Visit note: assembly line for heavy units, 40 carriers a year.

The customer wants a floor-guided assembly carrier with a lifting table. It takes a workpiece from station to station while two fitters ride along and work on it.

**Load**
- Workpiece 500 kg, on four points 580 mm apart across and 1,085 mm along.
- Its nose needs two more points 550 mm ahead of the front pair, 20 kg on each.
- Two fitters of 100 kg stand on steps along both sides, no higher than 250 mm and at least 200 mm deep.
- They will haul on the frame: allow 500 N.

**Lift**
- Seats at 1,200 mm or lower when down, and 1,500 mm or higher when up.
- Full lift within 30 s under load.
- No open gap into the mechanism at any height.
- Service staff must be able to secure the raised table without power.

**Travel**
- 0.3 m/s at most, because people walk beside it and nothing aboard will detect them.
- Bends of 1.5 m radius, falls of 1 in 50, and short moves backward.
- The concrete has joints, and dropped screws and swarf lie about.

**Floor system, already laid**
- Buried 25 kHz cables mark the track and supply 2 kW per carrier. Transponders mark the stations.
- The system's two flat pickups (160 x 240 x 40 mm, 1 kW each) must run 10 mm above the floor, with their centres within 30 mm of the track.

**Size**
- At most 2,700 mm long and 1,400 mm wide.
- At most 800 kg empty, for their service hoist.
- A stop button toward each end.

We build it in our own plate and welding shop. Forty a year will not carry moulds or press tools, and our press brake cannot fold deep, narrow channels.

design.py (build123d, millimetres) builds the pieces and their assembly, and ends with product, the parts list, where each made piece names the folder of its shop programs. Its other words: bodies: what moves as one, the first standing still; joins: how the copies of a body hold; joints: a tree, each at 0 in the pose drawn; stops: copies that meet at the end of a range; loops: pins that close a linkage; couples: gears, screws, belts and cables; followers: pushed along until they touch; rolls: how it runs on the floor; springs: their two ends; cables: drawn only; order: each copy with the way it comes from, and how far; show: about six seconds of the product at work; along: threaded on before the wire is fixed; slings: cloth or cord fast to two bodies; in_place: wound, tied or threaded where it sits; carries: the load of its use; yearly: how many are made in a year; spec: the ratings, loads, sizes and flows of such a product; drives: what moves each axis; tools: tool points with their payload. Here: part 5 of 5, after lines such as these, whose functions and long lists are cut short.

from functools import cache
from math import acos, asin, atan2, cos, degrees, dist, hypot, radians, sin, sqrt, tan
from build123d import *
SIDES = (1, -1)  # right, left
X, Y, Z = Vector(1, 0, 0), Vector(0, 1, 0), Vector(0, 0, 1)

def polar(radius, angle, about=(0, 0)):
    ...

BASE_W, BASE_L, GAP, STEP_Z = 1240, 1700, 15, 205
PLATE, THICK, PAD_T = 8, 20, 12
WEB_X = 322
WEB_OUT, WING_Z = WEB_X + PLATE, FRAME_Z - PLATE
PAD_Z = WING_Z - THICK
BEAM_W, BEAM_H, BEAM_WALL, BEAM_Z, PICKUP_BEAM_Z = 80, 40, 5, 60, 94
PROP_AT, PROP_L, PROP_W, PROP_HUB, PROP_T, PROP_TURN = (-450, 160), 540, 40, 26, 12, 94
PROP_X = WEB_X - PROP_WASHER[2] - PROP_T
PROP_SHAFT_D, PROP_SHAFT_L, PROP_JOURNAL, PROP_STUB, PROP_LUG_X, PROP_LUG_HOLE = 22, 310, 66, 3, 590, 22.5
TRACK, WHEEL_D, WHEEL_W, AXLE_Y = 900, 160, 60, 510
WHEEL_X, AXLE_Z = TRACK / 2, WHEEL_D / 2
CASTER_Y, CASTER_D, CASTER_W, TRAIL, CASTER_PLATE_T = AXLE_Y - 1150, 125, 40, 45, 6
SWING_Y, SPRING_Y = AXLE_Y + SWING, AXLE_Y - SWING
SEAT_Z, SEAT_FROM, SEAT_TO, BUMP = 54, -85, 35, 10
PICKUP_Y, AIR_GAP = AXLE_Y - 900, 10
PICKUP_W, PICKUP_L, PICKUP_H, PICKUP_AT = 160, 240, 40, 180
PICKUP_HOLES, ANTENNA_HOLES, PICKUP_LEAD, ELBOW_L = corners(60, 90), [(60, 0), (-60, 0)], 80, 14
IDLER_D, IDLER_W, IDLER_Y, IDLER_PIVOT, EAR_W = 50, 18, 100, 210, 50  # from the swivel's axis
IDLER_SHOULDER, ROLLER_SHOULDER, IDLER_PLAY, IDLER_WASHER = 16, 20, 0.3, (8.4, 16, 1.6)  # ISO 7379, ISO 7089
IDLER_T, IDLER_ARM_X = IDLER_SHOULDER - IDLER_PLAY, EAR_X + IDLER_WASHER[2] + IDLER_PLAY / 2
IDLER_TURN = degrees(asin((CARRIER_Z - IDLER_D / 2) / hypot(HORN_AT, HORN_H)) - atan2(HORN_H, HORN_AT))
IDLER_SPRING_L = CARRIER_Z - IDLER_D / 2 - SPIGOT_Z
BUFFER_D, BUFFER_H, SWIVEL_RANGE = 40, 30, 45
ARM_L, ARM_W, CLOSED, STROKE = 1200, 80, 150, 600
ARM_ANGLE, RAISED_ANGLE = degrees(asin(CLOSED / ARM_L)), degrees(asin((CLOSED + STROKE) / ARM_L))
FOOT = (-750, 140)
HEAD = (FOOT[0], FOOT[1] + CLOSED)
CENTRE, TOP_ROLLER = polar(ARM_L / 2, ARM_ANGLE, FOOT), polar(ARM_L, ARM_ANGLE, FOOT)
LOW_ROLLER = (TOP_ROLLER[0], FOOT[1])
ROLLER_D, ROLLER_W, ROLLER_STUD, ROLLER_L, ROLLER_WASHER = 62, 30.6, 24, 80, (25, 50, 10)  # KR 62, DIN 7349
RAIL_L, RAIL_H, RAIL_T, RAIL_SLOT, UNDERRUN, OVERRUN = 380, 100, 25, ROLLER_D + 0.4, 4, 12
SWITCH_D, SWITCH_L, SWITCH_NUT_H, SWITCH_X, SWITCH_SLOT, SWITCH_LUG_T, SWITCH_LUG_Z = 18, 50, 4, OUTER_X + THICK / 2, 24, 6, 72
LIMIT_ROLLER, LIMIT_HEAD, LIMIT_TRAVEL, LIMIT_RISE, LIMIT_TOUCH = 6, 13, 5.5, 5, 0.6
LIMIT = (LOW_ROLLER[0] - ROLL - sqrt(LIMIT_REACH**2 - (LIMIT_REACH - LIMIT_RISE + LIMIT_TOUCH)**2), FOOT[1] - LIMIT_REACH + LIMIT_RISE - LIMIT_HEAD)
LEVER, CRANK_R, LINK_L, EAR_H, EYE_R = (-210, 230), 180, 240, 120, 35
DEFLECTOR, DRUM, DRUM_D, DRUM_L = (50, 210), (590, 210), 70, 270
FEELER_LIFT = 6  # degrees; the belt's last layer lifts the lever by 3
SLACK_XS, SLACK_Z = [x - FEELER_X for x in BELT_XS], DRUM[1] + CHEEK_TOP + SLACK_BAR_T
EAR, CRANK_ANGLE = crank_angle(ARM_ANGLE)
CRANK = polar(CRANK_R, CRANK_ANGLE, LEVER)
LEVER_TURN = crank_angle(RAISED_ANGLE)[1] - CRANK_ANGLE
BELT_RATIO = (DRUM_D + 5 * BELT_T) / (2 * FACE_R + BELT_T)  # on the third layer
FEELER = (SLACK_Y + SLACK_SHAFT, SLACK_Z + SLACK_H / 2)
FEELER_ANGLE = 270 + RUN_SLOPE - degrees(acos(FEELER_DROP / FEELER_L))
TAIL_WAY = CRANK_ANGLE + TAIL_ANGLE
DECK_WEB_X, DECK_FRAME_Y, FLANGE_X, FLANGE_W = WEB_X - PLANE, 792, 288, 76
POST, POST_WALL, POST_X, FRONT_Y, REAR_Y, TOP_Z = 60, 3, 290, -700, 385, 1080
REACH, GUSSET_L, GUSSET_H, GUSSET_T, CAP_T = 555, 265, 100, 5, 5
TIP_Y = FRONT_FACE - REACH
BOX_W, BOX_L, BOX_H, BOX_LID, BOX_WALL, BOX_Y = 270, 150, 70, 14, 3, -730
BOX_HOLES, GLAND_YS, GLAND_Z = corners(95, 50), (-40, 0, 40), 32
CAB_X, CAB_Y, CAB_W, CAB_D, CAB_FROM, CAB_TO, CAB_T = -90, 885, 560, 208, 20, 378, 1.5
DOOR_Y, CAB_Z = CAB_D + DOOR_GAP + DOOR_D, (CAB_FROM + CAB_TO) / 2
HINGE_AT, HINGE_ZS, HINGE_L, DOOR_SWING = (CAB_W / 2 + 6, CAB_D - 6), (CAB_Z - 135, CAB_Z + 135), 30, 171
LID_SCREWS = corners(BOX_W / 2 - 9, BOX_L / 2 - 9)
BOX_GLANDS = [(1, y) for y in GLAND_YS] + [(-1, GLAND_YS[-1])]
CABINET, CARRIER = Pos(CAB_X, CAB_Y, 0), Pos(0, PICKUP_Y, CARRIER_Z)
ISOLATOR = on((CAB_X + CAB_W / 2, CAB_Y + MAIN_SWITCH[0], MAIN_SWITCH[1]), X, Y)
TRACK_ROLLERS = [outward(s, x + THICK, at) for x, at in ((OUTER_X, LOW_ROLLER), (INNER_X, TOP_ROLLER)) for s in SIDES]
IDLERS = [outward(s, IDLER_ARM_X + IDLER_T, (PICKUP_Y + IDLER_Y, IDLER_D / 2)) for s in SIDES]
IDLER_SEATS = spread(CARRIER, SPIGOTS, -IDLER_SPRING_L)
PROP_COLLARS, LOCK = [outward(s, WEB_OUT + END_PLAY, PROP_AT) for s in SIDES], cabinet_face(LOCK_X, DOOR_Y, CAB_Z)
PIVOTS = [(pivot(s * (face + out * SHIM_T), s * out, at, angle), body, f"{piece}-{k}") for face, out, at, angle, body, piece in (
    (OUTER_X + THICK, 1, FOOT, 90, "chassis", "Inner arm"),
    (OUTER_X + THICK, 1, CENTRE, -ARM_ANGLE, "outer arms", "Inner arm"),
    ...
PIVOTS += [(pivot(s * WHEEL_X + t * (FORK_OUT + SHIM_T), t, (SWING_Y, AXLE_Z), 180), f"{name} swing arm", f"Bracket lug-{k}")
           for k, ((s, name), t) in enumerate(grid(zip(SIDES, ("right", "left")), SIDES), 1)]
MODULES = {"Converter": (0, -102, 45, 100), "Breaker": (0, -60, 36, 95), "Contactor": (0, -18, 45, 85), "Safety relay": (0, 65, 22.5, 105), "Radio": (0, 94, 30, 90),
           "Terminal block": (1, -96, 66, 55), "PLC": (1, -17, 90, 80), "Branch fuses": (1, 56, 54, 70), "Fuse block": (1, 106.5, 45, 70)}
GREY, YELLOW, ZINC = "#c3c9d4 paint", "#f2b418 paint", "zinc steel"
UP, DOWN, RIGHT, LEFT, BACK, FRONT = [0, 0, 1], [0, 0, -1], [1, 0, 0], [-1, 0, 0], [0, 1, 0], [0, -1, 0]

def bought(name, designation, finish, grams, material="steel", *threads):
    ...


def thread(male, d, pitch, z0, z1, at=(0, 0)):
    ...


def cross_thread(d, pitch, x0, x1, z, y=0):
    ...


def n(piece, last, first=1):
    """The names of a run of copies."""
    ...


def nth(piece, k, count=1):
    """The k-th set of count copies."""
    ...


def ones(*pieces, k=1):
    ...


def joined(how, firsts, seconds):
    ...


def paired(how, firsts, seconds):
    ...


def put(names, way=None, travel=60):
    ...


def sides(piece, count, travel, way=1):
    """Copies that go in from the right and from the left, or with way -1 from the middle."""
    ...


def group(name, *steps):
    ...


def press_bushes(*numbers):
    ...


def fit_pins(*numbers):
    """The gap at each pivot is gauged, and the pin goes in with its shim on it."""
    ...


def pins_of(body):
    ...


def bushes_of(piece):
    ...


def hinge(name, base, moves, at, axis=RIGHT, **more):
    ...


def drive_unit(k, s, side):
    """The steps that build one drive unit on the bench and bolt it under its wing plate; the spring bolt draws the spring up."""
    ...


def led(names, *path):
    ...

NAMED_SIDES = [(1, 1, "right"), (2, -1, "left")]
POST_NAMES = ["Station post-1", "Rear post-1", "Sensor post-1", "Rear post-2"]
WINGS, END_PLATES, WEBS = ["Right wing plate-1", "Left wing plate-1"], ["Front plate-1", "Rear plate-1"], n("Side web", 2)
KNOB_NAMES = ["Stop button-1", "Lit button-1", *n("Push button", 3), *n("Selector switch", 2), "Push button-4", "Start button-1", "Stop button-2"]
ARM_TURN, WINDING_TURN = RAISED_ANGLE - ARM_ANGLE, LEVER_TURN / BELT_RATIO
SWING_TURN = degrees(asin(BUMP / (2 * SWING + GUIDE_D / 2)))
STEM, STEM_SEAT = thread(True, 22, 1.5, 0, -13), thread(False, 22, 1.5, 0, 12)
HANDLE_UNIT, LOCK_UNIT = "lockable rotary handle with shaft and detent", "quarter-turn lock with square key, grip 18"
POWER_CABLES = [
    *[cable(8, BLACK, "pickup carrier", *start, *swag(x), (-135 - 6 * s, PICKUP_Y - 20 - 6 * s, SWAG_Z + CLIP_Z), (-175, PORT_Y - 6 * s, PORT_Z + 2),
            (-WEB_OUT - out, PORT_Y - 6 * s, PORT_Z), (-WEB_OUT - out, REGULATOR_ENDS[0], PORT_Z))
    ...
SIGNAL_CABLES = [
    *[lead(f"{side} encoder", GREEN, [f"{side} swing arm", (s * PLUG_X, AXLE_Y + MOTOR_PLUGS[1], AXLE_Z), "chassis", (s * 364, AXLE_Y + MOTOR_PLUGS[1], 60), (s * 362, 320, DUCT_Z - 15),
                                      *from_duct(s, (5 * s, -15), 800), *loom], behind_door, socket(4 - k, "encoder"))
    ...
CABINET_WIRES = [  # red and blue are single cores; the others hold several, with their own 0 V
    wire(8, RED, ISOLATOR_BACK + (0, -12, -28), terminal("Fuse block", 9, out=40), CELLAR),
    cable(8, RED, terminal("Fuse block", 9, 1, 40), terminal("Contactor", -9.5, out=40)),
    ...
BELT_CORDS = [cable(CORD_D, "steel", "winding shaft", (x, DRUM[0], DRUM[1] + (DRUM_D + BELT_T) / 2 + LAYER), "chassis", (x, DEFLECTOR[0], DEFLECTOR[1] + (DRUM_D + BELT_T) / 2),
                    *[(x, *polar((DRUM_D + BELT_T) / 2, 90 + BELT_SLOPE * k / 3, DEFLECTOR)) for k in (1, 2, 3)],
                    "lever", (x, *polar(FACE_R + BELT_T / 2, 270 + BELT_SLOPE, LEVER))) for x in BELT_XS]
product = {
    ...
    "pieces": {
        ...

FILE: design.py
        **bought("Pickup", "flat inductive pickup 1 kW 25 kHz", "black plastic", 5500, "ferrite", *[thread(False, 5, 0.8, PICKUP_H, PICKUP_H - 14, at) for at in PICKUP_HOLES],
                 thread(False, 16, 1.5, PICKUP_H, PICKUP_H - 10, (0, PICKUP_LEAD - PICKUP_AT))),
        **bought("Pickup elbow", "keyed angled plug M16, two poles 400 V 8 A", "black plastic", 10, "PA6", thread(True, 16, 1.5, 0, -8)),
        **bought("Track antenna", "inductive track guidance antenna 24 V 3 W", "#2f5a8c plastic", 520, "ABS",
                 *[thread(False, 5, 0.8, PICKUP_H, PICKUP_H - 14, at) for at in ANTENNA_HOLES]),
        **bought("Regulator", "pickup regulator 48 V 2 kW power supply", "aluminium", 3200, "aluminium"),
        **bought("Brake resistor", "brake resistor 4 ohm 200 W with thermal switch", "aluminium", 350, "aluminium"),
        **bought("Motor controller", "servo controller 48 V 20 A, 40 A peak, with 24 V logic supply, safe torque off, safe direction and safely limited speed",
                 "#2c3036 paint", 850, "aluminium"),
        **bought("DIN rail", "top-hat rail EN 60715 35x7.5", ZINC, 85),
        **bought("Converter", "DC converter 48 V to 24 V 8 A, buffered", "aluminium", 600, "aluminium"),
        **bought("Breaker", "electronic circuit breaker 24 V, six channels, each set from 1 to 4 A", "grey plastic", 170, "PA6 V0"),
        **bought("Contactor", "DC contactor 60 V 63 A, coil 24 V 7 W", "dark grey plastic", 480, "PA6 V0"),
        **bought("Safety relay", "two-channel safety relay 24 V", "yellow plastic", 200, "PA6 V0"), **bought("Radio", "WLAN client 24 V 4 W", "#2f5a8c plastic", 220, "PC V0"),
        **bought("Fuse block", "fuse holders, two poles, 50 A and 6 A", "white plastic", 170, "PA6 V0"),
        **bought("Branch fuses", "fuse holders with feed comb, three poles, 20 A, 12 A and 12 A", "white plastic", 200, "PA6 V0"),
        **bought("Terminal block", "terminal block 76 A", "grey plastic", 250, "PA6 V0"), **bought("PLC", "compact PLC 24 V 12 W with CAN", "#39444f plastic", 430, "PC V0"),
        **bought("Legend plate", "legend carrier 30 x 50", "#1b2030 plastic", 2, "ABS"),
        **bought("Stop button", "compact emergency stop button 22 mm 24 V 3 A, latching, two channels", "#a01c34 plastic", 50, "PA6", STEM),
        **bought("Lit button", "compact illuminated push button 22 mm 24 V 3 A", "#eaf2ff plastic", 30, "PC", STEM),
        **bought("Push button", "compact push button 22 mm 24 V 3 A", "#23252b plastic", 30, "PA6", STEM),
        **bought("Start button", "compact illuminated push button 22 mm 24 V 3 A, green", "#a9c79a plastic", 30, "PC", STEM),
        **bought("Selector switch", "compact selector switch 22 mm 24 V 3 A", "#23252b plastic", 35, "PA6", STEM),
        **bought("Main switch plate", HANDLE_UNIT, "#1b2030 plastic", 45, "PA6", STEM), **bought("Main switch handle", HANDLE_UNIT, "#1b2030 plastic", 30, "PA6"),
        **bought("Main switch", "load break switch 60 V 63 A", "grey plastic", 180, "PA6 V0", STEM_SEAT),
        **bought("Signal lamp", "dome signal lamp 24 V 1 W", "white plastic", 70, "PC", STEM), **bought("Radio aerial", "dome aerial 2.4 GHz", "white plastic", 80, "PC", STEM),
        **bought("Ring nut", "ring nut M22x1.5", "black plastic", 2, "PA6", thread(False, 22, 1.5, 0, 5)),
        **bought("Service socket", "service and towing socket 24 V with cap", "#23252b plastic", 110, "PA6"),
        **bought("Deck box", "terminal box 270 x 150 x 70 with terminal strip", GREY, 1300, "aluminium",
                 *[thread(False, 4, 0.7, BOX_H - BOX_LID, BOX_H - BOX_LID - 14, at) for at in LID_SCREWS],
                 *[cross_thread(16, 1.5, s * BOX_W / 2, s * (BOX_W / 2 - BOX_WALL), GLAND_Z, y) for s, y in BOX_GLANDS + [(-1, GLAND_YS[0])]]),
        **bought("Box lid", "lid for terminal box 270 x 150", GREY, 450, "aluminium"),
    },
    "bodies": {
        "chassis": WEBS,
        **{f"{side} swing arm": nth("Swing plate", k, 2) + ones("Spring seat", "Scraper", "Travel gearmotor", k=k) + nth("Scraper screw", k, 2) + nth("Gearmotor screw", k, 4)
           + nth("Torque bush", k, 4) + nth("Wheel bearing outer ring", k, 2) + pins_of(f"{side} swing arm") for k, s, side in NAMED_SIDES},
        **{f"{side} wheel": ones("Wheel shaft", "Wheel core", "Wheel tyre", "Travel output", "End bolt", k=k) + [f"End washer-{k + 2}"] + nth("Wheel key", k, 2)
           + nth("Wheel spacer", k, 2) + nth("Wheel bearing inner ring", k, 2) for k, s, side in NAMED_SIDES},
        **{f"{side} {piece.lower()}": [f"{piece}-{k}"] for k, s, side in NAMED_SIDES for piece in ("Caster fork", "Caster wheel", "Idle roller")},
        **{f"{side} service prop": ones("Service prop", "Prop shaft", "Prop screw", "Prop washer", "Prop collar", "Prop set screw", k=k) for k, s, side in NAMED_SIDES},
        **{f"{side} idler arm": ones("Idler arm", "Idler screw", "Spigot screw", k=k) for k, s, side in NAMED_SIDES},
        "pickup carrier": ones("Pickup carrier", "Swivel pin", "Track antenna", "Set collar", "Collar screw", "Brake shim") + n("Pickup", 2) + n("Pickup elbow", 2) + n("Carrier screw", 13)
        + n("Idler pivot", 2) + n("Idler washer", 4) + n("Idler nut", 2) + n("Spigot screw", 4, 3) + n("Idler spring", 2) + n("Cable clip", 18, 16) + n("Saddle screw", 3),
        "winding shaft": ones("Winding shaft", "Winding key", "Lift output", "Winding washer", "Winding bolt", "Flange bearing ring", "Bearing set screw", "Encoder shaft",
                              "Encoder set screw", "Belt clamp")
        + n("Clamp screw", 5) + n("Winding flange", 5) + n("Winding set screw", 5),
        "deflection roller": ["Deflection roller-1"] + n("Roller bearing outer ring", 2) + n("Roller flange", 5) + n("Roller set screw", 5),
        "limit plunger": ["Limit plunger-1"],
        **{f"slack lever {k}": [f"Slack lever-{k}"] for k in range(1, 5)},
        "lever": n("Lever plate", 2) + ones("Lever face", "Anchor bar", "Belt yoke") + n("Belt socket", 4) + n("Belt bolt", 4) + n("Belt nut", 4) + pins_of("lever"),
        "links": n("Link", 2) + ["Link tie-1"] + pins_of("links") + bushes_of("Link"),
        "inner arms": n("Inner arm", 2) + n("Inner strut", 2) + nth("Roller stud", 2, 2) + nth("Roller nut", 2, 2) + nth("Roller washer", 2, 2)
        + nth("Guide ring", 2, 2) + bushes_of("Inner arm"),
        "outer arms": n("Outer arm", 2) + n("Outer strut", 2) + nth("Roller stud", 1, 2) + nth("Roller nut", 1, 2) + nth("Roller washer", 1, 2)
        + nth("Guide ring", 1, 2) + n("Cable clip", 15, 8) + n("Clip screw", 15, 8) + bushes_of("Outer arm") + pins_of("outer arms"),
        **{f"track roller {k}": [f"Track roller-{k}"] for k in range(1, 5)},

        "deck": n("Deck web", 2) + n("Deck sole", 4) + n("Prop seat", 2) + n("Deck flange", 2) + n("Head block", 2) + n("Deck tube", 4) + pins_of("deck") + nth("Guide rail", 2, 2)
        + nth("Rail shim", 2, 2) + nth("Rail screw", 2, 12)
        + ones("Deck plate", "Deck cover", "Station guard", "Station cheek", "Station lid", "Button panel", "Load sensor", "Deck box", "Box lid", "Blanking plug")
        + n("Deck lug", 4) + n("Deck screw", 8) + n("Cover screw", 6) + n("Side rim", 2) + n("End rim", 2) + n("Rim screw", 12) + n("Post foot", 4) + n("Foot bolt", 16) + POST_NAMES
        + n("Long rail", 2) + n("Cross rail", 2) + n("Cantilever", 2) + n("Gusset", 4) + n("Rest plate", 4) + n("Rest gusset", 4) + n("Tip plate", 2) + n("Tip cap", 2)
        + n("Guard screw", 2) + n("Panel screw", 2) + n("Sensor screw", 2) + n("Post grommet", 2) + n("Deck grommet", 2) + n("Box screw", 4) + n("Lid screw", 4) + n("Gland", 4)
        + n("Post nut", 6) + KNOB_NAMES[:5] + n("Legend plate", 5) + n("Ring nut", 5),
        "main switch handle": ["Main switch handle-1"],
        "door": ones("Cabinet door", "Door gasket", "Door lock") + n("Hinge socket", 2) + ["Ring nut-13"],
        "door cam": ones("Lock insert", "Door cam", "Cam screw"),
    },
    # MAG fillet welds, TIG on the sheet metal; all cut edges are broken. The screws of the pivots, belt clamp, props, wheels, gearmotors,
    # casters, spring posts and pickup carrier, and all set screws, roller nuts and idler nuts, are fitted with medium thread locker.
    "joins": [
        *joined("weld", WEBS, END_PLATES + n("Cross beam", 4) + ["Pickup beam-1"]), *joined("weld", WINGS, END_PLATES), *paired("weld", WINGS, WEBS),
        *paired("weld", n("End ledge", 2), END_PLATES[::-1]), *joined("weld", n("Sill", 2), END_PLATES), ["Pickup boss-1", "Pickup beam-1", "weld"],
        *[join for k in (1, 2) for join in (
            joined("weld", nth("Rib", k, 3) + [f"Spring rib-{k}"], [WEBS[k - 1], WINGS[k - 1]]) + joined("weld", nth("Rib", k, 3), [f"Sill-{k}"])
            + joined("weld", nth("Rib", k, 3)[1:] + [f"Spring rib-{k}"], [f"Top sill-{k}"])
            + joined("weld", nth("Rest block", k, 2) + nth("Cable duct", k, 2), [WEBS[k - 1]])
            + joined("weld", ones("Top sill", "Caster pad", "Drive pad", "Prop lug", k=k) + nth("Eye pad", k, 2), [WINGS[k - 1]]))],
        *joined("weld", n("Foot block", 2), ["Cross beam-1"]), *joined("weld", n("Lever cheek", 2), ["Pickup beam-1", "Cross beam-2"]),
        *joined("weld", n("Gear cheek", 2), n("Cross beam", 4, 3)), *joined("weld", n("Switch lug", 2), WEBS[:1]), *joined("weld", ["Bay floor-1"], WEBS + ["Rear plate-1"]),
        *joined("weld", n("Cabinet brace", 2) + n("Conduit", 2), ["Rear plate-1"]), *paired("weld", n("Cabinet bar", 2), n("Cabinet brace", 2)),
        # The dowels are m6 in H7 holes; both are drawn at their nominal size
        *[join for k in (1, 2) for join in (
            joined("weld", nth("Bracket lug", k, 2), [f"Bracket plate-{k}"]) + joined("weld", nth("Swing plate", k, 2), [f"Spring seat-{k}"])
            + joined("press", nth("Bracket dowel", k, 2), [f"Drive pad-{k}"]) + joined("press", nth("Wheel bearing inner ring", k, 2), [f"Wheel shaft-{k}"])
            + joined("weld", nth("Gusset", k, 2), [f"Cantilever-{k}", POST_NAMES[2 * k - 2]]) + joined("weld", POST_NAMES[2 * k - 2:2 * k], [f"Long rail-{k}"])
            + joined("weld", POST_NAMES[k - 1::2], [f"Cross rail-{k}"]) + joined("weld", ones("Deck web", "Head block", k=k), [f"Deck flange-{k}"])
            + joined("weld", nth("Deck sole", k, 2) + [f"Prop seat-{k}"], [f"Deck web-{k}"]) + joined("press", nth("Torque bush", k, 4), [f"Travel gearmotor-{k}"]))],
        *[[f"Pivot bush-{k}", holder, "press"] for k, (_, _, holder) in enumerate(PIVOTS, 1)],
        *joined("press", n("Swivel bush", 2), ["Pickup boss-1"]),
        *joined("press", n("Roller bearing outer ring", 2), ["Deflection roller-1"]),
        *joined("weld", n("Inner arm", 2), n("Inner strut", 2)), *joined("weld", n("Outer arm", 2), n("Outer strut", 2)),
        *joined("weld", n("Lever plate", 2), ones("Lever face", "Anchor bar", "Belt yoke")), ["Lever face-1", "Anchor bar-1", "weld"], *joined("weld", n("Link", 2), ["Link tie-1"]),
        *joined("weld", n("Deck web", 2), n("Deck tube", 4)), *paired("weld", n("Deck web", 2), n("Head block", 2)), *joined("weld", n("Deck lug", 4), ["Deck plate-1"]),
        *[join for piece in ("Post foot", "Rest plate", "Rest gusset") for join in paired("weld", n(piece, 4), POST_NAMES)],
        *paired("weld", n("Cantilever", 2), POST_NAMES[::2]), *paired("weld", n("Tip plate", 2), n("Cantilever", 2)), *paired("glue", n("Tip cap", 2), n("Cantilever", 2)),
        *joined("weld", ones("Station lid", "Station cheek"), ["Station guard-1"]), *joined("weld", ["Cabinet floor-1", "Cabinet roof-1"], ["Cabinet shell-1"]),
        *joined("press", n("Plate standoff", 4) + n("Clinch nut", 8, 5), ["Cabinet shell-1"]), *joined("press", n("Clinch nut", 4), ["Right tread-1"]),
        *joined("weld", n("Hinge pin", 2), ["Cabinet shell-1"]), *joined("weld", n("Hinge socket", 2), ["Cabinet door-1"]), ["Door gasket-1", "Cabinet door-1", "glue"],
        *joined("stake", n("Post nut", 4), ["Station post-1"]), *joined("stake", n("Post nut", 6, 5), ["Sensor post-1"]), *joined("stake", n("Buffer nut", 2), ["Pickup beam-1"]),
        *[join for k in (1, 2) for join in joined("snap", nth("Edge strip", k, 2), [WEBS[k - 1]])], *paired("snap", n("Cheek grommet", 2), n("Lever cheek", 2)),
        *joined("glue", ["Bellows-1"], n("Side strip", 2) + n("End strip", 2) + ["Deck plate-1"]),  # hook-and-loop strip, which lets go for service
        *joined("clamp", n("Lift belt", 4), ["Belt clamp-1"]), *paired("clamp", n("Lift belt", 4), n("Belt socket", 4)),
        *joined("stake", n("Rivet", 4), ["Number plate-1"]),
        *joined("snap", n("Chassis grommet", 2), ["Rear plate-1"]), ["Web grommet-1", "Side web-1", "snap"],
        *joined("snap", n("Post grommet", 2), ["Sensor post-1"]), ["Deck grommet-1", "Deck plate-1", "snap"], ["Deck grommet-2", "Station post-1", "snap"],
        *joined("snap", ones("Converter", "Breaker", "Safety relay", "Radio") + n("Contactor", 2), ["DIN rail-1"]),
        *joined("snap", ones("Fuse block", "Branch fuses", "Terminal block", "PLC"), ["DIN rail-2"]),
    ],
    "joints": [
        *[joint for k, s, side in NAMED_SIDES for joint in (
            hinge(f"{side} suspension", "chassis", f"{side} swing arm", (s * WHEEL_X, SWING_Y, AXLE_Z), LEFT, range=[0, SWING_TURN]),
            hinge(f"{side} wheel", f"{side} swing arm", f"{side} wheel", (s * WHEEL_X, AXLE_Y, AXLE_Z)),
            hinge(f"{side} caster swivel", "chassis", f"{side} caster fork", (s * WHEEL_X, CASTER_Y, PAD_Z - 20), UP),
            hinge(f"{side} caster wheel", f"{side} caster fork", f"{side} caster wheel", (s * WHEEL_X, CASTER_Y + TRAIL, CASTER_D / 2)),
            # The arm drops below the floor's level only over a hollow, or when the carrier hangs on its eye bolts
            hinge(f"{side} idler arm", "pickup carrier", f"{side} idler arm", (s * (IDLER_ARM_X + IDLER_T / 2), PICKUP_Y + IDLER_PIVOT, IDLER_D / 2), LEFT,
                  range=[-IDLER_TURN, IDLER_TURN]),
            hinge(f"{side} idle roller", f"{side} idler arm", f"{side} idle roller", (IDLERS[k - 1] * Pos(0, 0, ROLLER_SHOULDER / 2)).position),
            hinge(f"{side} service prop", "chassis", f"{side} service prop", (s * (PROP_X + PROP_T / 2), *PROP_AT), range=[0, PROP_TURN], after={"lift": WINDING_TURN}))],
        {"name": "final limit", "type": "slide", "on": "chassis", "moves": "limit plunger", "at": [SWITCH_X, *LIMIT], "axis": DOWN, "range": [0, LIMIT_TRAVEL]},
        *[hinge(f"slack lever {k}", "chassis", f"slack lever {k}", (x, *FEELER), range=[-FEELER_LIFT, 270 - FEELER_ANGLE]) for k, x in enumerate(SLACK_XS, 1)],
        hinge("door lock", "door", "door cam", LOCK.position, BACK, range=[0, 90], holds_by=["Door lock-1", "Lock insert-1"]),
        hinge("cabinet door", "chassis", "door", (CABINET * Pos(*HINGE_AT, CAB_Z)).position, DOWN, range=[0, DOOR_SWING], after={"door lock": 90},
              holds_by=["Door cam-1", "Cabinet shell-1"]),
        hinge("main switch", "chassis", "main switch handle", ISOLATOR.position, range=[0, 90], holds_by=["Main switch plate-1", "Main switch handle-1"]),
        # The idle rollers trail and turn the carrier along the track: in a bend of 1.5 m radius both pickups stay within 25 mm of it.
        # Backward they would lead, so the PLC closes the swivel brake first, and the carrier keeps its angle for the short way back
        hinge("pickup swivel", "chassis", "pickup carrier", (0, PICKUP_Y, PICKUP_BEAM_Z), UP, range=[-SWIVEL_RANGE, SWIVEL_RANGE]),
        hinge("lift", "chassis", "winding shaft", (0, *DRUM), LEFT, range=[0, WINDING_TURN]),
        hinge("deflection roller", "chassis", "deflection roller", (0, *DEFLECTOR), LEFT),
        hinge("toggle lever", "chassis", "lever", (0, *LEVER), range=[0, LEVER_TURN]),
        hinge("toggle knee", "lever", "links", (0, *CRANK)),
        hinge("scissor foot", "chassis", "inner arms", (0, *FOOT), range=[0, ARM_TURN]),
        hinge("scissor centre", "inner arms", "outer arms", (0, *CENTRE), LEFT, range=[0, 2 * ARM_TURN]),
        hinge("scissor head", "outer arms", "deck", (0, *HEAD), range=[0, ARM_TURN]),
        *[hinge(f"track roller {k}", "outer arms" if k < 3 else "inner arms", f"track roller {k}", (place * Pos(0, 0, ROLLER_W / 2)).position)
          for k, place in enumerate(TRACK_ROLLERS, 1)],
    ],
    "loops": [
        {"between": ["links", "inner arms"], "at": [0, *EAR], "axis": RIGHT},
        {"between": ["chassis", "track roller 1"], "type": "slot", "at": [WEB_X - RAIL_T / 2, *LOW_ROLLER], "axis": RIGHT, "along": BACK},
        {"between": ["deck", "track roller 3"], "type": "slot", "at": [DECK_WEB_X - RAIL_T / 2, *TOP_ROLLER], "axis": RIGHT, "along": BACK},
    ],
    # The belts wind up on themselves: half a turn on the second layer, where the ratio is 6% less, and the rest on the third
    "couples": [{"follows": "toggle lever", "drive": "lift", "ratio": BELT_RATIO, "cable": True}],
    "followers": [{"joint": "final limit", "between": ["Limit plunger-1", "Outer arm-1"], "toward": -1},
                  *[{"joint": f"slack lever {k}", "between": [f"Slack lever-{k}", f"Lift belt-{k}"], "toward": 1} for k in range(1, 5)]],
    "stops": [
        *[{"joint": f"{side} suspension", "at": at, "between": [f"Spring seat-{k}", f"{piece}-{k}"]}
          for k, s, side in NAMED_SIDES for at, piece in ((0, "End washer"), (SWING_TURN, "Spring post"))],
        *[{"joint": "pickup swivel", "at": s * SWIVEL_RANGE, "between": ["Pickup carrier-1", f"Swing buffer-{k}"]} for k, s in enumerate((-1, 1), 1)],
        *[{"joint": f"{side} {joint}", "at": at, "between": [f"{piece}-{k}", other.format(k)]} for k, s, side in NAMED_SIDES for joint, ends, piece, other in (
            ("service prop", (0, PROP_TURN), "Service prop", "Prop peg-{}"), ("idler arm", (-IDLER_TURN, IDLER_TURN), "Idler arm", "Pickup carrier-1")) for at in ends],
        *[{"joint": "final limit", "at": at, "between": ["Limit plunger-1", "Limit switch-1"]} for at in (0, LIMIT_TRAVEL)],
        {"joint": "lift", "at": 0, "between": ["Deck sole-1", "Rest pad-1"]},  # the slot ends, behind the final limit, are the upper stop
    ],
    "springs": [{"copy": f"Wheel spring-{k}", "from": ["chassis", [s * WHEEL_X, SPRING_Y, WING_Z]], "to": [f"{side} swing arm", [s * WHEEL_X, SPRING_Y, SEAT_Z + PAD_T]]}
                for k, s, side in NAMED_SIDES]
    + [{"copy": f"Idler spring-{k}", "from": ["pickup carrier", list(seat.position + Z * IDLER_SPRING_L)], "to": [f"{side} idler arm", list(seat.position)]}
       for (k, s, side), seat in zip(NAMED_SIDES, IDLER_SEATS)],
    "slings": [["Bellows-1", "chassis", "deck"], *[[belt, "winding shaft", "lever"] for belt in n("Lift belt", 4)]],
    "drives": [
        # 1.27 N m x 50 x 0.85; 100 N m is what the gearbox bears. The motors could give 0.5 m/s, but nothing aboard sees people,
        # so the controllers' safe speed limit is 0.3 m/s, 215 degrees a second
        *[{"joint": f"{side} wheel", "by": ones("Travel gearmotor", "Travel output", k=k), "rated": 54, "peak": 100, "speed": 215, "brake": True} for k, s, side in NAMED_SIDES],
        # 4.8 N m x 180 x 0.88, with the current limited to 900 N m. Deck and payload ask 660 N m at mid-stroke, and 700 with the bushes' friction;
        # the 600 mm stroke takes 20 s at 23 degrees a second. The motor's brake of 10 N m holds 2.7 times the load
        {"joint": "lift", "by": ["Lift gearmotor-1", "Lift output-1"], "rated": 760, "peak": 900, "speed": 50, "brake": True},
    ],
    "tools": [{"on": "Rest plate-1", "at": [0, (FRONT_Y + REAR_Y) / 2, TOP_Z], "payload_kg": 500}],
    "rolls": {"along": FRONT, "wheels": [[f"{side} {joint}", f"{piece}-{k}"] for k, s, side in NAMED_SIDES
                                         for joint, piece in (("wheel", "Wheel tyre"), ("caster wheel", "Caster wheel"), ("idle roller", "Idle roller"))]},
    "carries": [{"on": n("Rest plate", 4), "newtons": 4900}, {"on": ["Right tread-1", "Left tread-1"], "newtons": 2000}],
    # Rails
    #   25 kHz   two pickups, 1 kW each, to the regulator under the left step
    #   48 V 42 A   regulator, main switch, 50 A fuse, two contactors in series and the branch fuses, all in 16 mm2, which bears 60 A;
    #     0 V back over the terminal block, which bonds it to the chassis. The regulator limits its own current, and the 50 A fuse
    #     guards against what the controllers feed back. The lift runs only at creep speed of the wheels, so the three stay within 42 A
    #     each controller has its own fuse and its own two cores of 6 mm2, which bear 30 A: 20 A for the lift and 12 A for each wheel
    #   24 V 8 A   converter behind a 6 A fuse, ahead of the contactors, then six breaker channels that take 5.1 A together:
    #     PLC with sensors, lamps and swivel brake 1.3 A of 2;  safety relay, both contactor coils and safe torque off 0.8 A of 2;
    #     brake board, through a contact of the relay, 1.4 A of 3;  logic and encoders of the three controllers 1.2 A of 2;  radio 0.2 A of 1;  deck 0.2 A of 1
    # Motors, each on its own 20 A controller (40 A peak), by one cable with three phases, brake pair and earth, and one for its encoder
    #   left wheel 10 A, 20 A peak: controller 2, left duct;  right wheel: controller 3, right duct;  lift 19 A, 23 A peak: controller 1, rear bay
    #   brakes 24 V 0.45 A: controllers 1 to 3 each command their own at J6 to J8 of the brake board and read its voltage back there;
    #     the board switches the live side, at J3 to J5.  Brake resistor: controller 2, right duct.  Swivel brake 0.45 A: PLC, right duct
    #   towing: 24 V from a pack on the service socket reach J2, which opens the two wheel brakes and never the lift's
    # Sensors, to the PLC
    #   track antenna: through the swivel pin and the right duct;  proximity switch for the low deck: right duct
    #   height encoder, which gives both ends of the stroke and the creep before them: rear bay
    #   transponder reader, which finds the stations and resets the wheels' count: rear bay
    #   load sensor, hold-to-run lift buttons and the deck's earth: deck box, then the deck cable along the right outer arm to the terminal block
    # Past the PLC, to the safe direction inputs of controller 1: each lift button's second contact frees its own way,
    #   and the slack switches, in series with the down button's, bar the way down for as long as a belt is slack
    # Stop circuit: both stop buttons and the lift's final limit in series on two channels of the safety relay, which drops the controllers'
    #   safe torque off, both contactors and the supply of the brake board. The controllers' logic stays up through a stop: one that is dead,
    #   or reads a brake open against its command, trips the relay over the same lead. The start button resets it. To come off the final limit,
    #   the second selector is held, which bridges it and bars the way up. There is no fan: some 90 W warm the cabinet by 17 K. No mains comes aboard.
    "cables": POWER_CABLES + SIGNAL_CABLES + CABINET_WIRES + BELT_CORDS,
    "order": [
        # The chassis is welded in a jig
        put("Side web-2"), put(n("Cross beam", 4) + ["Pickup beam-1"], RIGHT), put("Side web-1", RIGHT), put("Pickup boss-1", UP),
        put(n("Foot block", 2) + n("Lever cheek", 2) + n("Gear cheek", 2) + n("Rest block", 4), UP, 200), put(n("Rib", 6) + n("Spring rib", 2), UP, 200),
        put("Front plate-1", FRONT), put("Rear plate-1", BACK), *sides("Sill", 1, 30), *sides("Top sill", 1, 30), put(WINGS, UP), put(n("End ledge", 2), UP),
        put(n("Caster pad", 2) + n("Drive pad", 2) + n("Eye pad", 4) + n("Prop lug", 2), DOWN, 200), put(n("Cable duct", 4) + n("Switch lug", 2) + ["Bay floor-1"], DOWN, 100),
        put(n("Cabinet brace", 2) + n("Conduit", 2), BACK),
        put(n("Cabinet bar", 2), BACK), put("Number plate-1", FRONT), put(n("Rivet", 4), FRONT, 20), put(n("Chassis grommet", 2), FRONT, 20), *sides("Edge strip", 2, 20, -1),
        *sides("Cheek grommet", 1, 25), put("Web grommet-1", RIGHT, 20),
        # Toggle lever and lift drive
        *press_bushes(7, 8), put("Swivel bush-1", DOWN, 80), put("Swivel bush-2", UP), put(n("Rest pad", 8) + ["Cable tray-1"], UP), put(n("Cable clip", 2), UP),
        put(n("Tray screw", 3) + n("Clip screw", 2), UP), put("Transponder reader-1", DOWN), put(n("Reader screw", 2), DOWN),
        put(n("Buffer nut", 2), DOWN), put(n("Swing buffer", 2), DOWN),
        put("Brake shim-1", UP), put(ones("Swivel brake", "Set collar"), UP), put(n("Brake screw", 2), UP, 20), put("Loop bracket-1", FRONT), put(n("Loop screw", 2), FRONT, 20),
        put(n("Cable clip", 4, 3), UP), put(n("Clip screw", 4, 3), UP, 20), led(n("Loom clip", 6), (0, 0, 70), (0, -20, 0), (0, 0, 150)), put(n("Saddle screw", 9, 4), UP, 220),
        put(n("Cable clip", 7, 5), LEFT, 20), put(n("Clip screw", 7, 5), LEFT, 20),
        group("low switch", put("Proximity switch-1"), put("Switch nut-1", UP)), group("final limit", put(ones("Limit switch", "Limit plunger")), put("Switch nut-2", UP)),
        put("@low switch", DOWN), put("@final limit", DOWN), put(n("Switch nut", 4, 3), UP, 30),
        *sides("Prop peg", 1, 25, -1), *sides("Peg nut", 1, 20), *sides("Prop washer", 1, 15, -1), *sides("Service prop", 1, 15, -1), *sides("Prop collar", 1, 20),
        *sides("Prop shaft", 1, PROP_SHAFT_L + 20), put(n("Prop screw", 2), UP), put(n("Prop set screw", 2), BACK, 20),
        group("lever", put("Lever plate-2"), put(ones("Anchor bar", "Belt yoke"), RIGHT), put("Lever face-1", RIGHT), put("Lever plate-1", RIGHT),
              put(n("Belt socket", 4) + n("Belt nut", 4), (0, *polar(1, TAIL_WAY + 90))), put(n("Belt bolt", 4), (0, *polar(1, TAIL_WAY)), 110)),
        group("links", put("Link-2"), put("Link tie-1", RIGHT), put("Link-1", RIGHT), *press_bushes(9, 10)),
        group("toggle", put("@lever"), put("@links", [0, 1, 1], 200), *fit_pins(9, 10)),
        put("@toggle", UP, 300), *fit_pins(7, 8),
        group("deflector", put("Deflection roller-1"), *[put(ring, LEFT, 360) for ring in n("Roller flange", 5)[::-1]], put(n("Roller set screw", 5), UP, 20),
              put("Roller axle-1", RIGHT, 480),
              *[put(ones("Roller bearing inner ring", "Roller bearing outer ring", k=k), [s, 0, 0]) for k, s, _ in NAMED_SIDES]),
        put("@deflector", UP, 150), put(n("Axle screw", 2), UP),
        group("winder", put("Winding shaft-1"), put("Belt clamp-1", FRONT), put(n("Clamp screw", 5), FRONT),
              *[put(ring, LEFT, 400) for ring in n("Winding flange", 5)[::-1]], put(n("Winding set screw", 5), UP, 20),
              put("Winding key-1", FRONT, 20), put(ones("Lift gearmotor", "Lift output"), RIGHT, 450), put("Winding washer-1", RIGHT), put("Winding bolt-1", RIGHT),
              put(ones("Flange bearing", "Flange bearing ring"), LEFT, 120), put("Bearing set screw-1", BACK), put(ones("Height encoder", "Encoder shaft"), LEFT, 80),
              put("Encoder set screw-1", BACK)),
        put("@winder", UP, 250),
        *[led(n(bolt, 4)[first::2], (-65 * s, 0, 0), (0, 0, 200 * s * t)) for bolt, s in zip(("Gearbox bolt", "Bearing bolt"), SIDES) for first, t in enumerate(SIDES)],
        put(n("Bearing nut", 4), LEFT, 30), put(n("Tether screw", 2), LEFT, 80),
        # Scissor and deck frame
        group("inner arms", put("Inner arm-2"), put(n("Inner strut", 2), RIGHT), put("Inner arm-1", RIGHT), *press_bushes(1, 2, 3, 4, 11, 12)),
        group("outer arms", put("Outer arm-2"), put(n("Outer strut", 2), RIGHT), put("Outer arm-1", RIGHT), *press_bushes(5, 6),
              put(n("Cable clip", 14, 8), UP), put(n("Clip screw", 14, 8), (0, *polar(1, 90 - ARM_ANGLE))),
              put("Cable clip-15", BACK), put("Clip screw-15", (0, *polar(1, -ARM_ANGLE)))),
        group("deck frame", put("Deck web-2"), put(n("Deck tube", 4), RIGHT), put("Deck web-1", RIGHT), put(n("Head block", 2), FRONT), put(n("Deck flange", 2), UP),
              put(n("Deck sole", 4), DOWN), *sides("Prop seat", 1, 30)),
        group("scissor", put("@outer arms"), put("@inner arms", (0, *polar(1, ARM_ANGLE)), ARM_L + 100), *fit_pins(3, 4),
              *[step for k, s in enumerate(SIDES * 2, 1) for step in (
                  put(ones("Roller stud", "Track roller", k=k), [s, 0, 0]), put(f"Roller washer-{k}", [-s, 0, 0], 40), put(f"Roller nut-{k}", [-s, 0, 0], 30),
                  *[put(copy, [s, 0, 0]) for copy in ones("Guide ring", "Guide rail", "Rail shim", k=k)])],
              put("@deck frame", UP, 200), *fit_pins(5, 6), put(nth("Rail screw", 3, 6), RIGHT, 30), put(nth("Rail screw", 4, 6), LEFT, 30)),
        put("@scissor", UP, 400), *fit_pins(1, 2, 11, 12), *sides("Rail screw", 6, 30),
        # The belts' tails go under the slackened clamp, the shaft winds on the dead turns, and the other ends are wedged and drawn up alike
        {"put": n("Lift belt", 4), "in_place": "wound"},
        group("slack switches", put("Switch bar-1"), *[put(ones("Slack switch", "Slack lever", k=k), BACK) for k in range(1, 5)], put(n("Switch screw", 8), UP, 30)),
        put("@slack switches", UP, 150), put(n("Bar screw", 2), UP, 20),
        # Running gear, from below
        put("Regulator-1", LEFT), put("Brake resistor-1", RIGHT),
        led(n("Unit screw", 4), (-100, 0, 0), (0, 0, -200)), led(n("Unit screw", 6, 5), (60, 0, 0), (0, 0, -200)),
        *[step for k, s, side in NAMED_SIDES for step in drive_unit(k, s, side)],
        *[put(ones("Caster plate", "Caster fork", "Caster wheel", k=k), DOWN, 200) for k in (1, 2)], put(n("Caster screw", 8), DOWN, 200),
        *[group(f"{side} idler", put(f"Idler arm-{k}"), put(f"Spigot screw-{k}", UP), put(f"Idler spring-{k}", UP), put(f"Idle roller-{k}", [s, 0, 0], 30),
                put(f"Idler screw-{k}", [s, 0, 0], 50)) for k, s, side in NAMED_SIDES],
        group("pickup carrier", put("Pickup carrier-1"), put("Swivel pin-1", DOWN, 110), put(n("Carrier screw", 3), UP, 20), put(n("Spigot screw", 4, 3), DOWN),
              *[step for k, s, side in NAMED_SIDES for step in (put(f"Idler washer-{k}", [s, 0, 0], 20), put(f"@{side} idler", DOWN), put(f"Idler pivot-{k}", [s, 0, 0], 50),
                                                                put(f"Idler washer-{k + 2}", [-s, 0, 0], 20))],
              *sides("Idler nut", 1, 20, -1), put(n("Pickup", 2) + ["Track antenna-1"], DOWN), put(n("Carrier screw", 13, 4), UP, 20),
              put(n("Pickup elbow", 2) + n("Cable clip", 18, 16), UP, 30), put(n("Saddle screw", 3), UP, 20)),
        put("@pickup carrier", DOWN, 170), put("Collar screw-1", RIGHT, 20),
        # Cabinet
        group("cabinet", put("Cabinet shell-1"), put(n("Plate standoff", 4) + n("Clinch nut", 8, 5), FRONT, 20), put("Cabinet floor-1", DOWN), put("Cabinet roof-1", UP), put(n("Hinge pin", 2), RIGHT)),
        group("door", put("Cabinet door-1"), put(n("Hinge socket", 2), RIGHT), put("Door gasket-1", FRONT), put(ones("Door lock", "Lock insert"), BACK, 30),
              put("Ring nut-13", FRONT, 30), put("Door cam-1", FRONT, 20), put("Cam screw-1", FRONT, 20)),
        group("switchgear", put("Mounting plate-1"), put(n("Motor controller", 3) + n("DIN rail", 2) + n("Board spacer", 4), BACK), put(n("Mounting screw", 10), BACK, 130),
              put(ones(*MODULES, "Brake board") + ["Contactor-2"], BACK, 130), put(n("Board screw", 4), BACK, 20)),
        put("@cabinet", BACK), put(n("Cabinet screw", 4), BACK, 20), led(["@switchgear"], (0, 0, -20), (0, 250, 0)), put(n("Plate screw", 4), BACK, 250),
        led(ones("Power entry", "Signal entry"), (0, 150, 0), (0, 0, 40), (0, 100, 0)), put(n("Entry screw", 4), BACK, 250),
        put(n("Legend plate", 10, 6), LEFT, 20), put(KNOB_NAMES[5:], LEFT), led(n("Ring nut", 10, 6), (50, 0, 0), (0, 220, 0)),
        put(ones("Main switch plate", "Main switch handle"), RIGHT, 40), led(["Main switch-1"], (-40, 0, 0), (0, 150, 0)),
        put(ones("Signal lamp", "Radio aerial"), UP, 30), led(n("Ring nut", 12, 11), (0, 0, -26), (0, 100, 0)), led(["@door"], (0, 0, 25), (20, 0, 0), (0, 60, 0)),
        put("Service socket-1", BACK), put(n("Socket screw", 2), BACK, 30),
        # Bellows, deck and fixture
        put(n("Side strip", 2) + n("End strip", 2), UP, 250), put(n("Strip screw", 12), UP, 30), put("Bellows-1", UP, 250),
        group("deck plate", put("Deck plate-1"), put(n("Deck lug", 4), UP), put("Deck grommet-1", UP, 20)), put("@deck plate", UP), put(n("Deck screw", 8), UP, 20),
        put(n("Side rim", 2) + n("End rim", 2) + ["Deck cover-1", "Deck box-1"], UP), put(n("Rim screw", 12) + n("Cover screw", 6) + n("Box screw", 4), UP, 80),
        put(n("Gland", 3), RIGHT, 30), put(["Gland-4", "Blanking plug-1"], LEFT, 30), put("Box lid-1", UP), put(n("Lid screw", 4), UP, 30),
        group("guard", put("Station guard-1"), put("Station lid-1", UP), put("Station cheek-1", BACK)),
        group("fixture", put("Station post-1"), put(["Long rail-1"], BACK), put("Rear post-1", BACK), put(n("Cross rail", 2), LEFT), put(POST_NAMES[2:], LEFT),
              put("Long rail-2", LEFT), put(n("Post foot", 4), DOWN), put(n("Cantilever", 2), FRONT), put(n("Gusset", 4), DOWN), put(n("Rest gusset", 4), UP),
              put(n("Rest plate", 4) + n("Tip plate", 2), UP), put(n("Tip cap", 2), FRONT), put(n("Post nut", 2) + n("Post nut", 6, 5), RIGHT, 20), put(n("Post nut", 4, 3), LEFT, 20),
              put(["Load sensor-1"] + n("Post grommet", 2), RIGHT), put(n("Sensor screw", 2), RIGHT),
              led(["@guard"], (-160, 0, 0), (0, 0, -350)), put(n("Guard screw", 2) + ["Deck grommet-2"], LEFT, 20)),
        put("@fixture", UP, 100), *[led(nth("Foot bolt", k, 8), (0, 0, 30), (200 * s, 0, 0)) for k, s, _ in NAMED_SIDES],
        group("station", put("Button panel-1"), put(n("Legend plate", 5), RIGHT, 20), put(KNOB_NAMES[:5], RIGHT), put(n("Ring nut", 5), LEFT)),
        put("@station", RIGHT, 90), put(n("Panel screw", 2), RIGHT, 20),
        # Covers
        group("right tread", put("Right tread-1"), put(n("Clinch nut", 4), LEFT, 20)),
        put("@right tread", [1, 0, 1]), put("Left tread-1", [-1, 0, 1]), put(n("Step screw", 8) + n("Eye bolt", 4), UP, 30), *sides("Skirt screw", 4, 20),
        put("Hatch grille-1", RIGHT), put(n("Hatch screw", 4), RIGHT, 20),
    ],
    "show": [
        {"move": {"roll": 900, "pickup swivel": 25}, "seconds": 1.8},
        {"move": {"lift": WINDING_TURN}, "seconds": 2.2},
        {"move": {"lift": 0}, "seconds": 1.8},
        {"move": {"roll": 0, "pickup swivel": 0, "right caster swivel": 180, "left caster swivel": 180}, "seconds": 1.7},
    ],
    "spec": {"grams": 620000, "volts": 48, "watts": 2000, "size": [BASE_W, CAB_Y + DOOR_Y - TIP_Y + CAP_T, TOP_Z]},
}
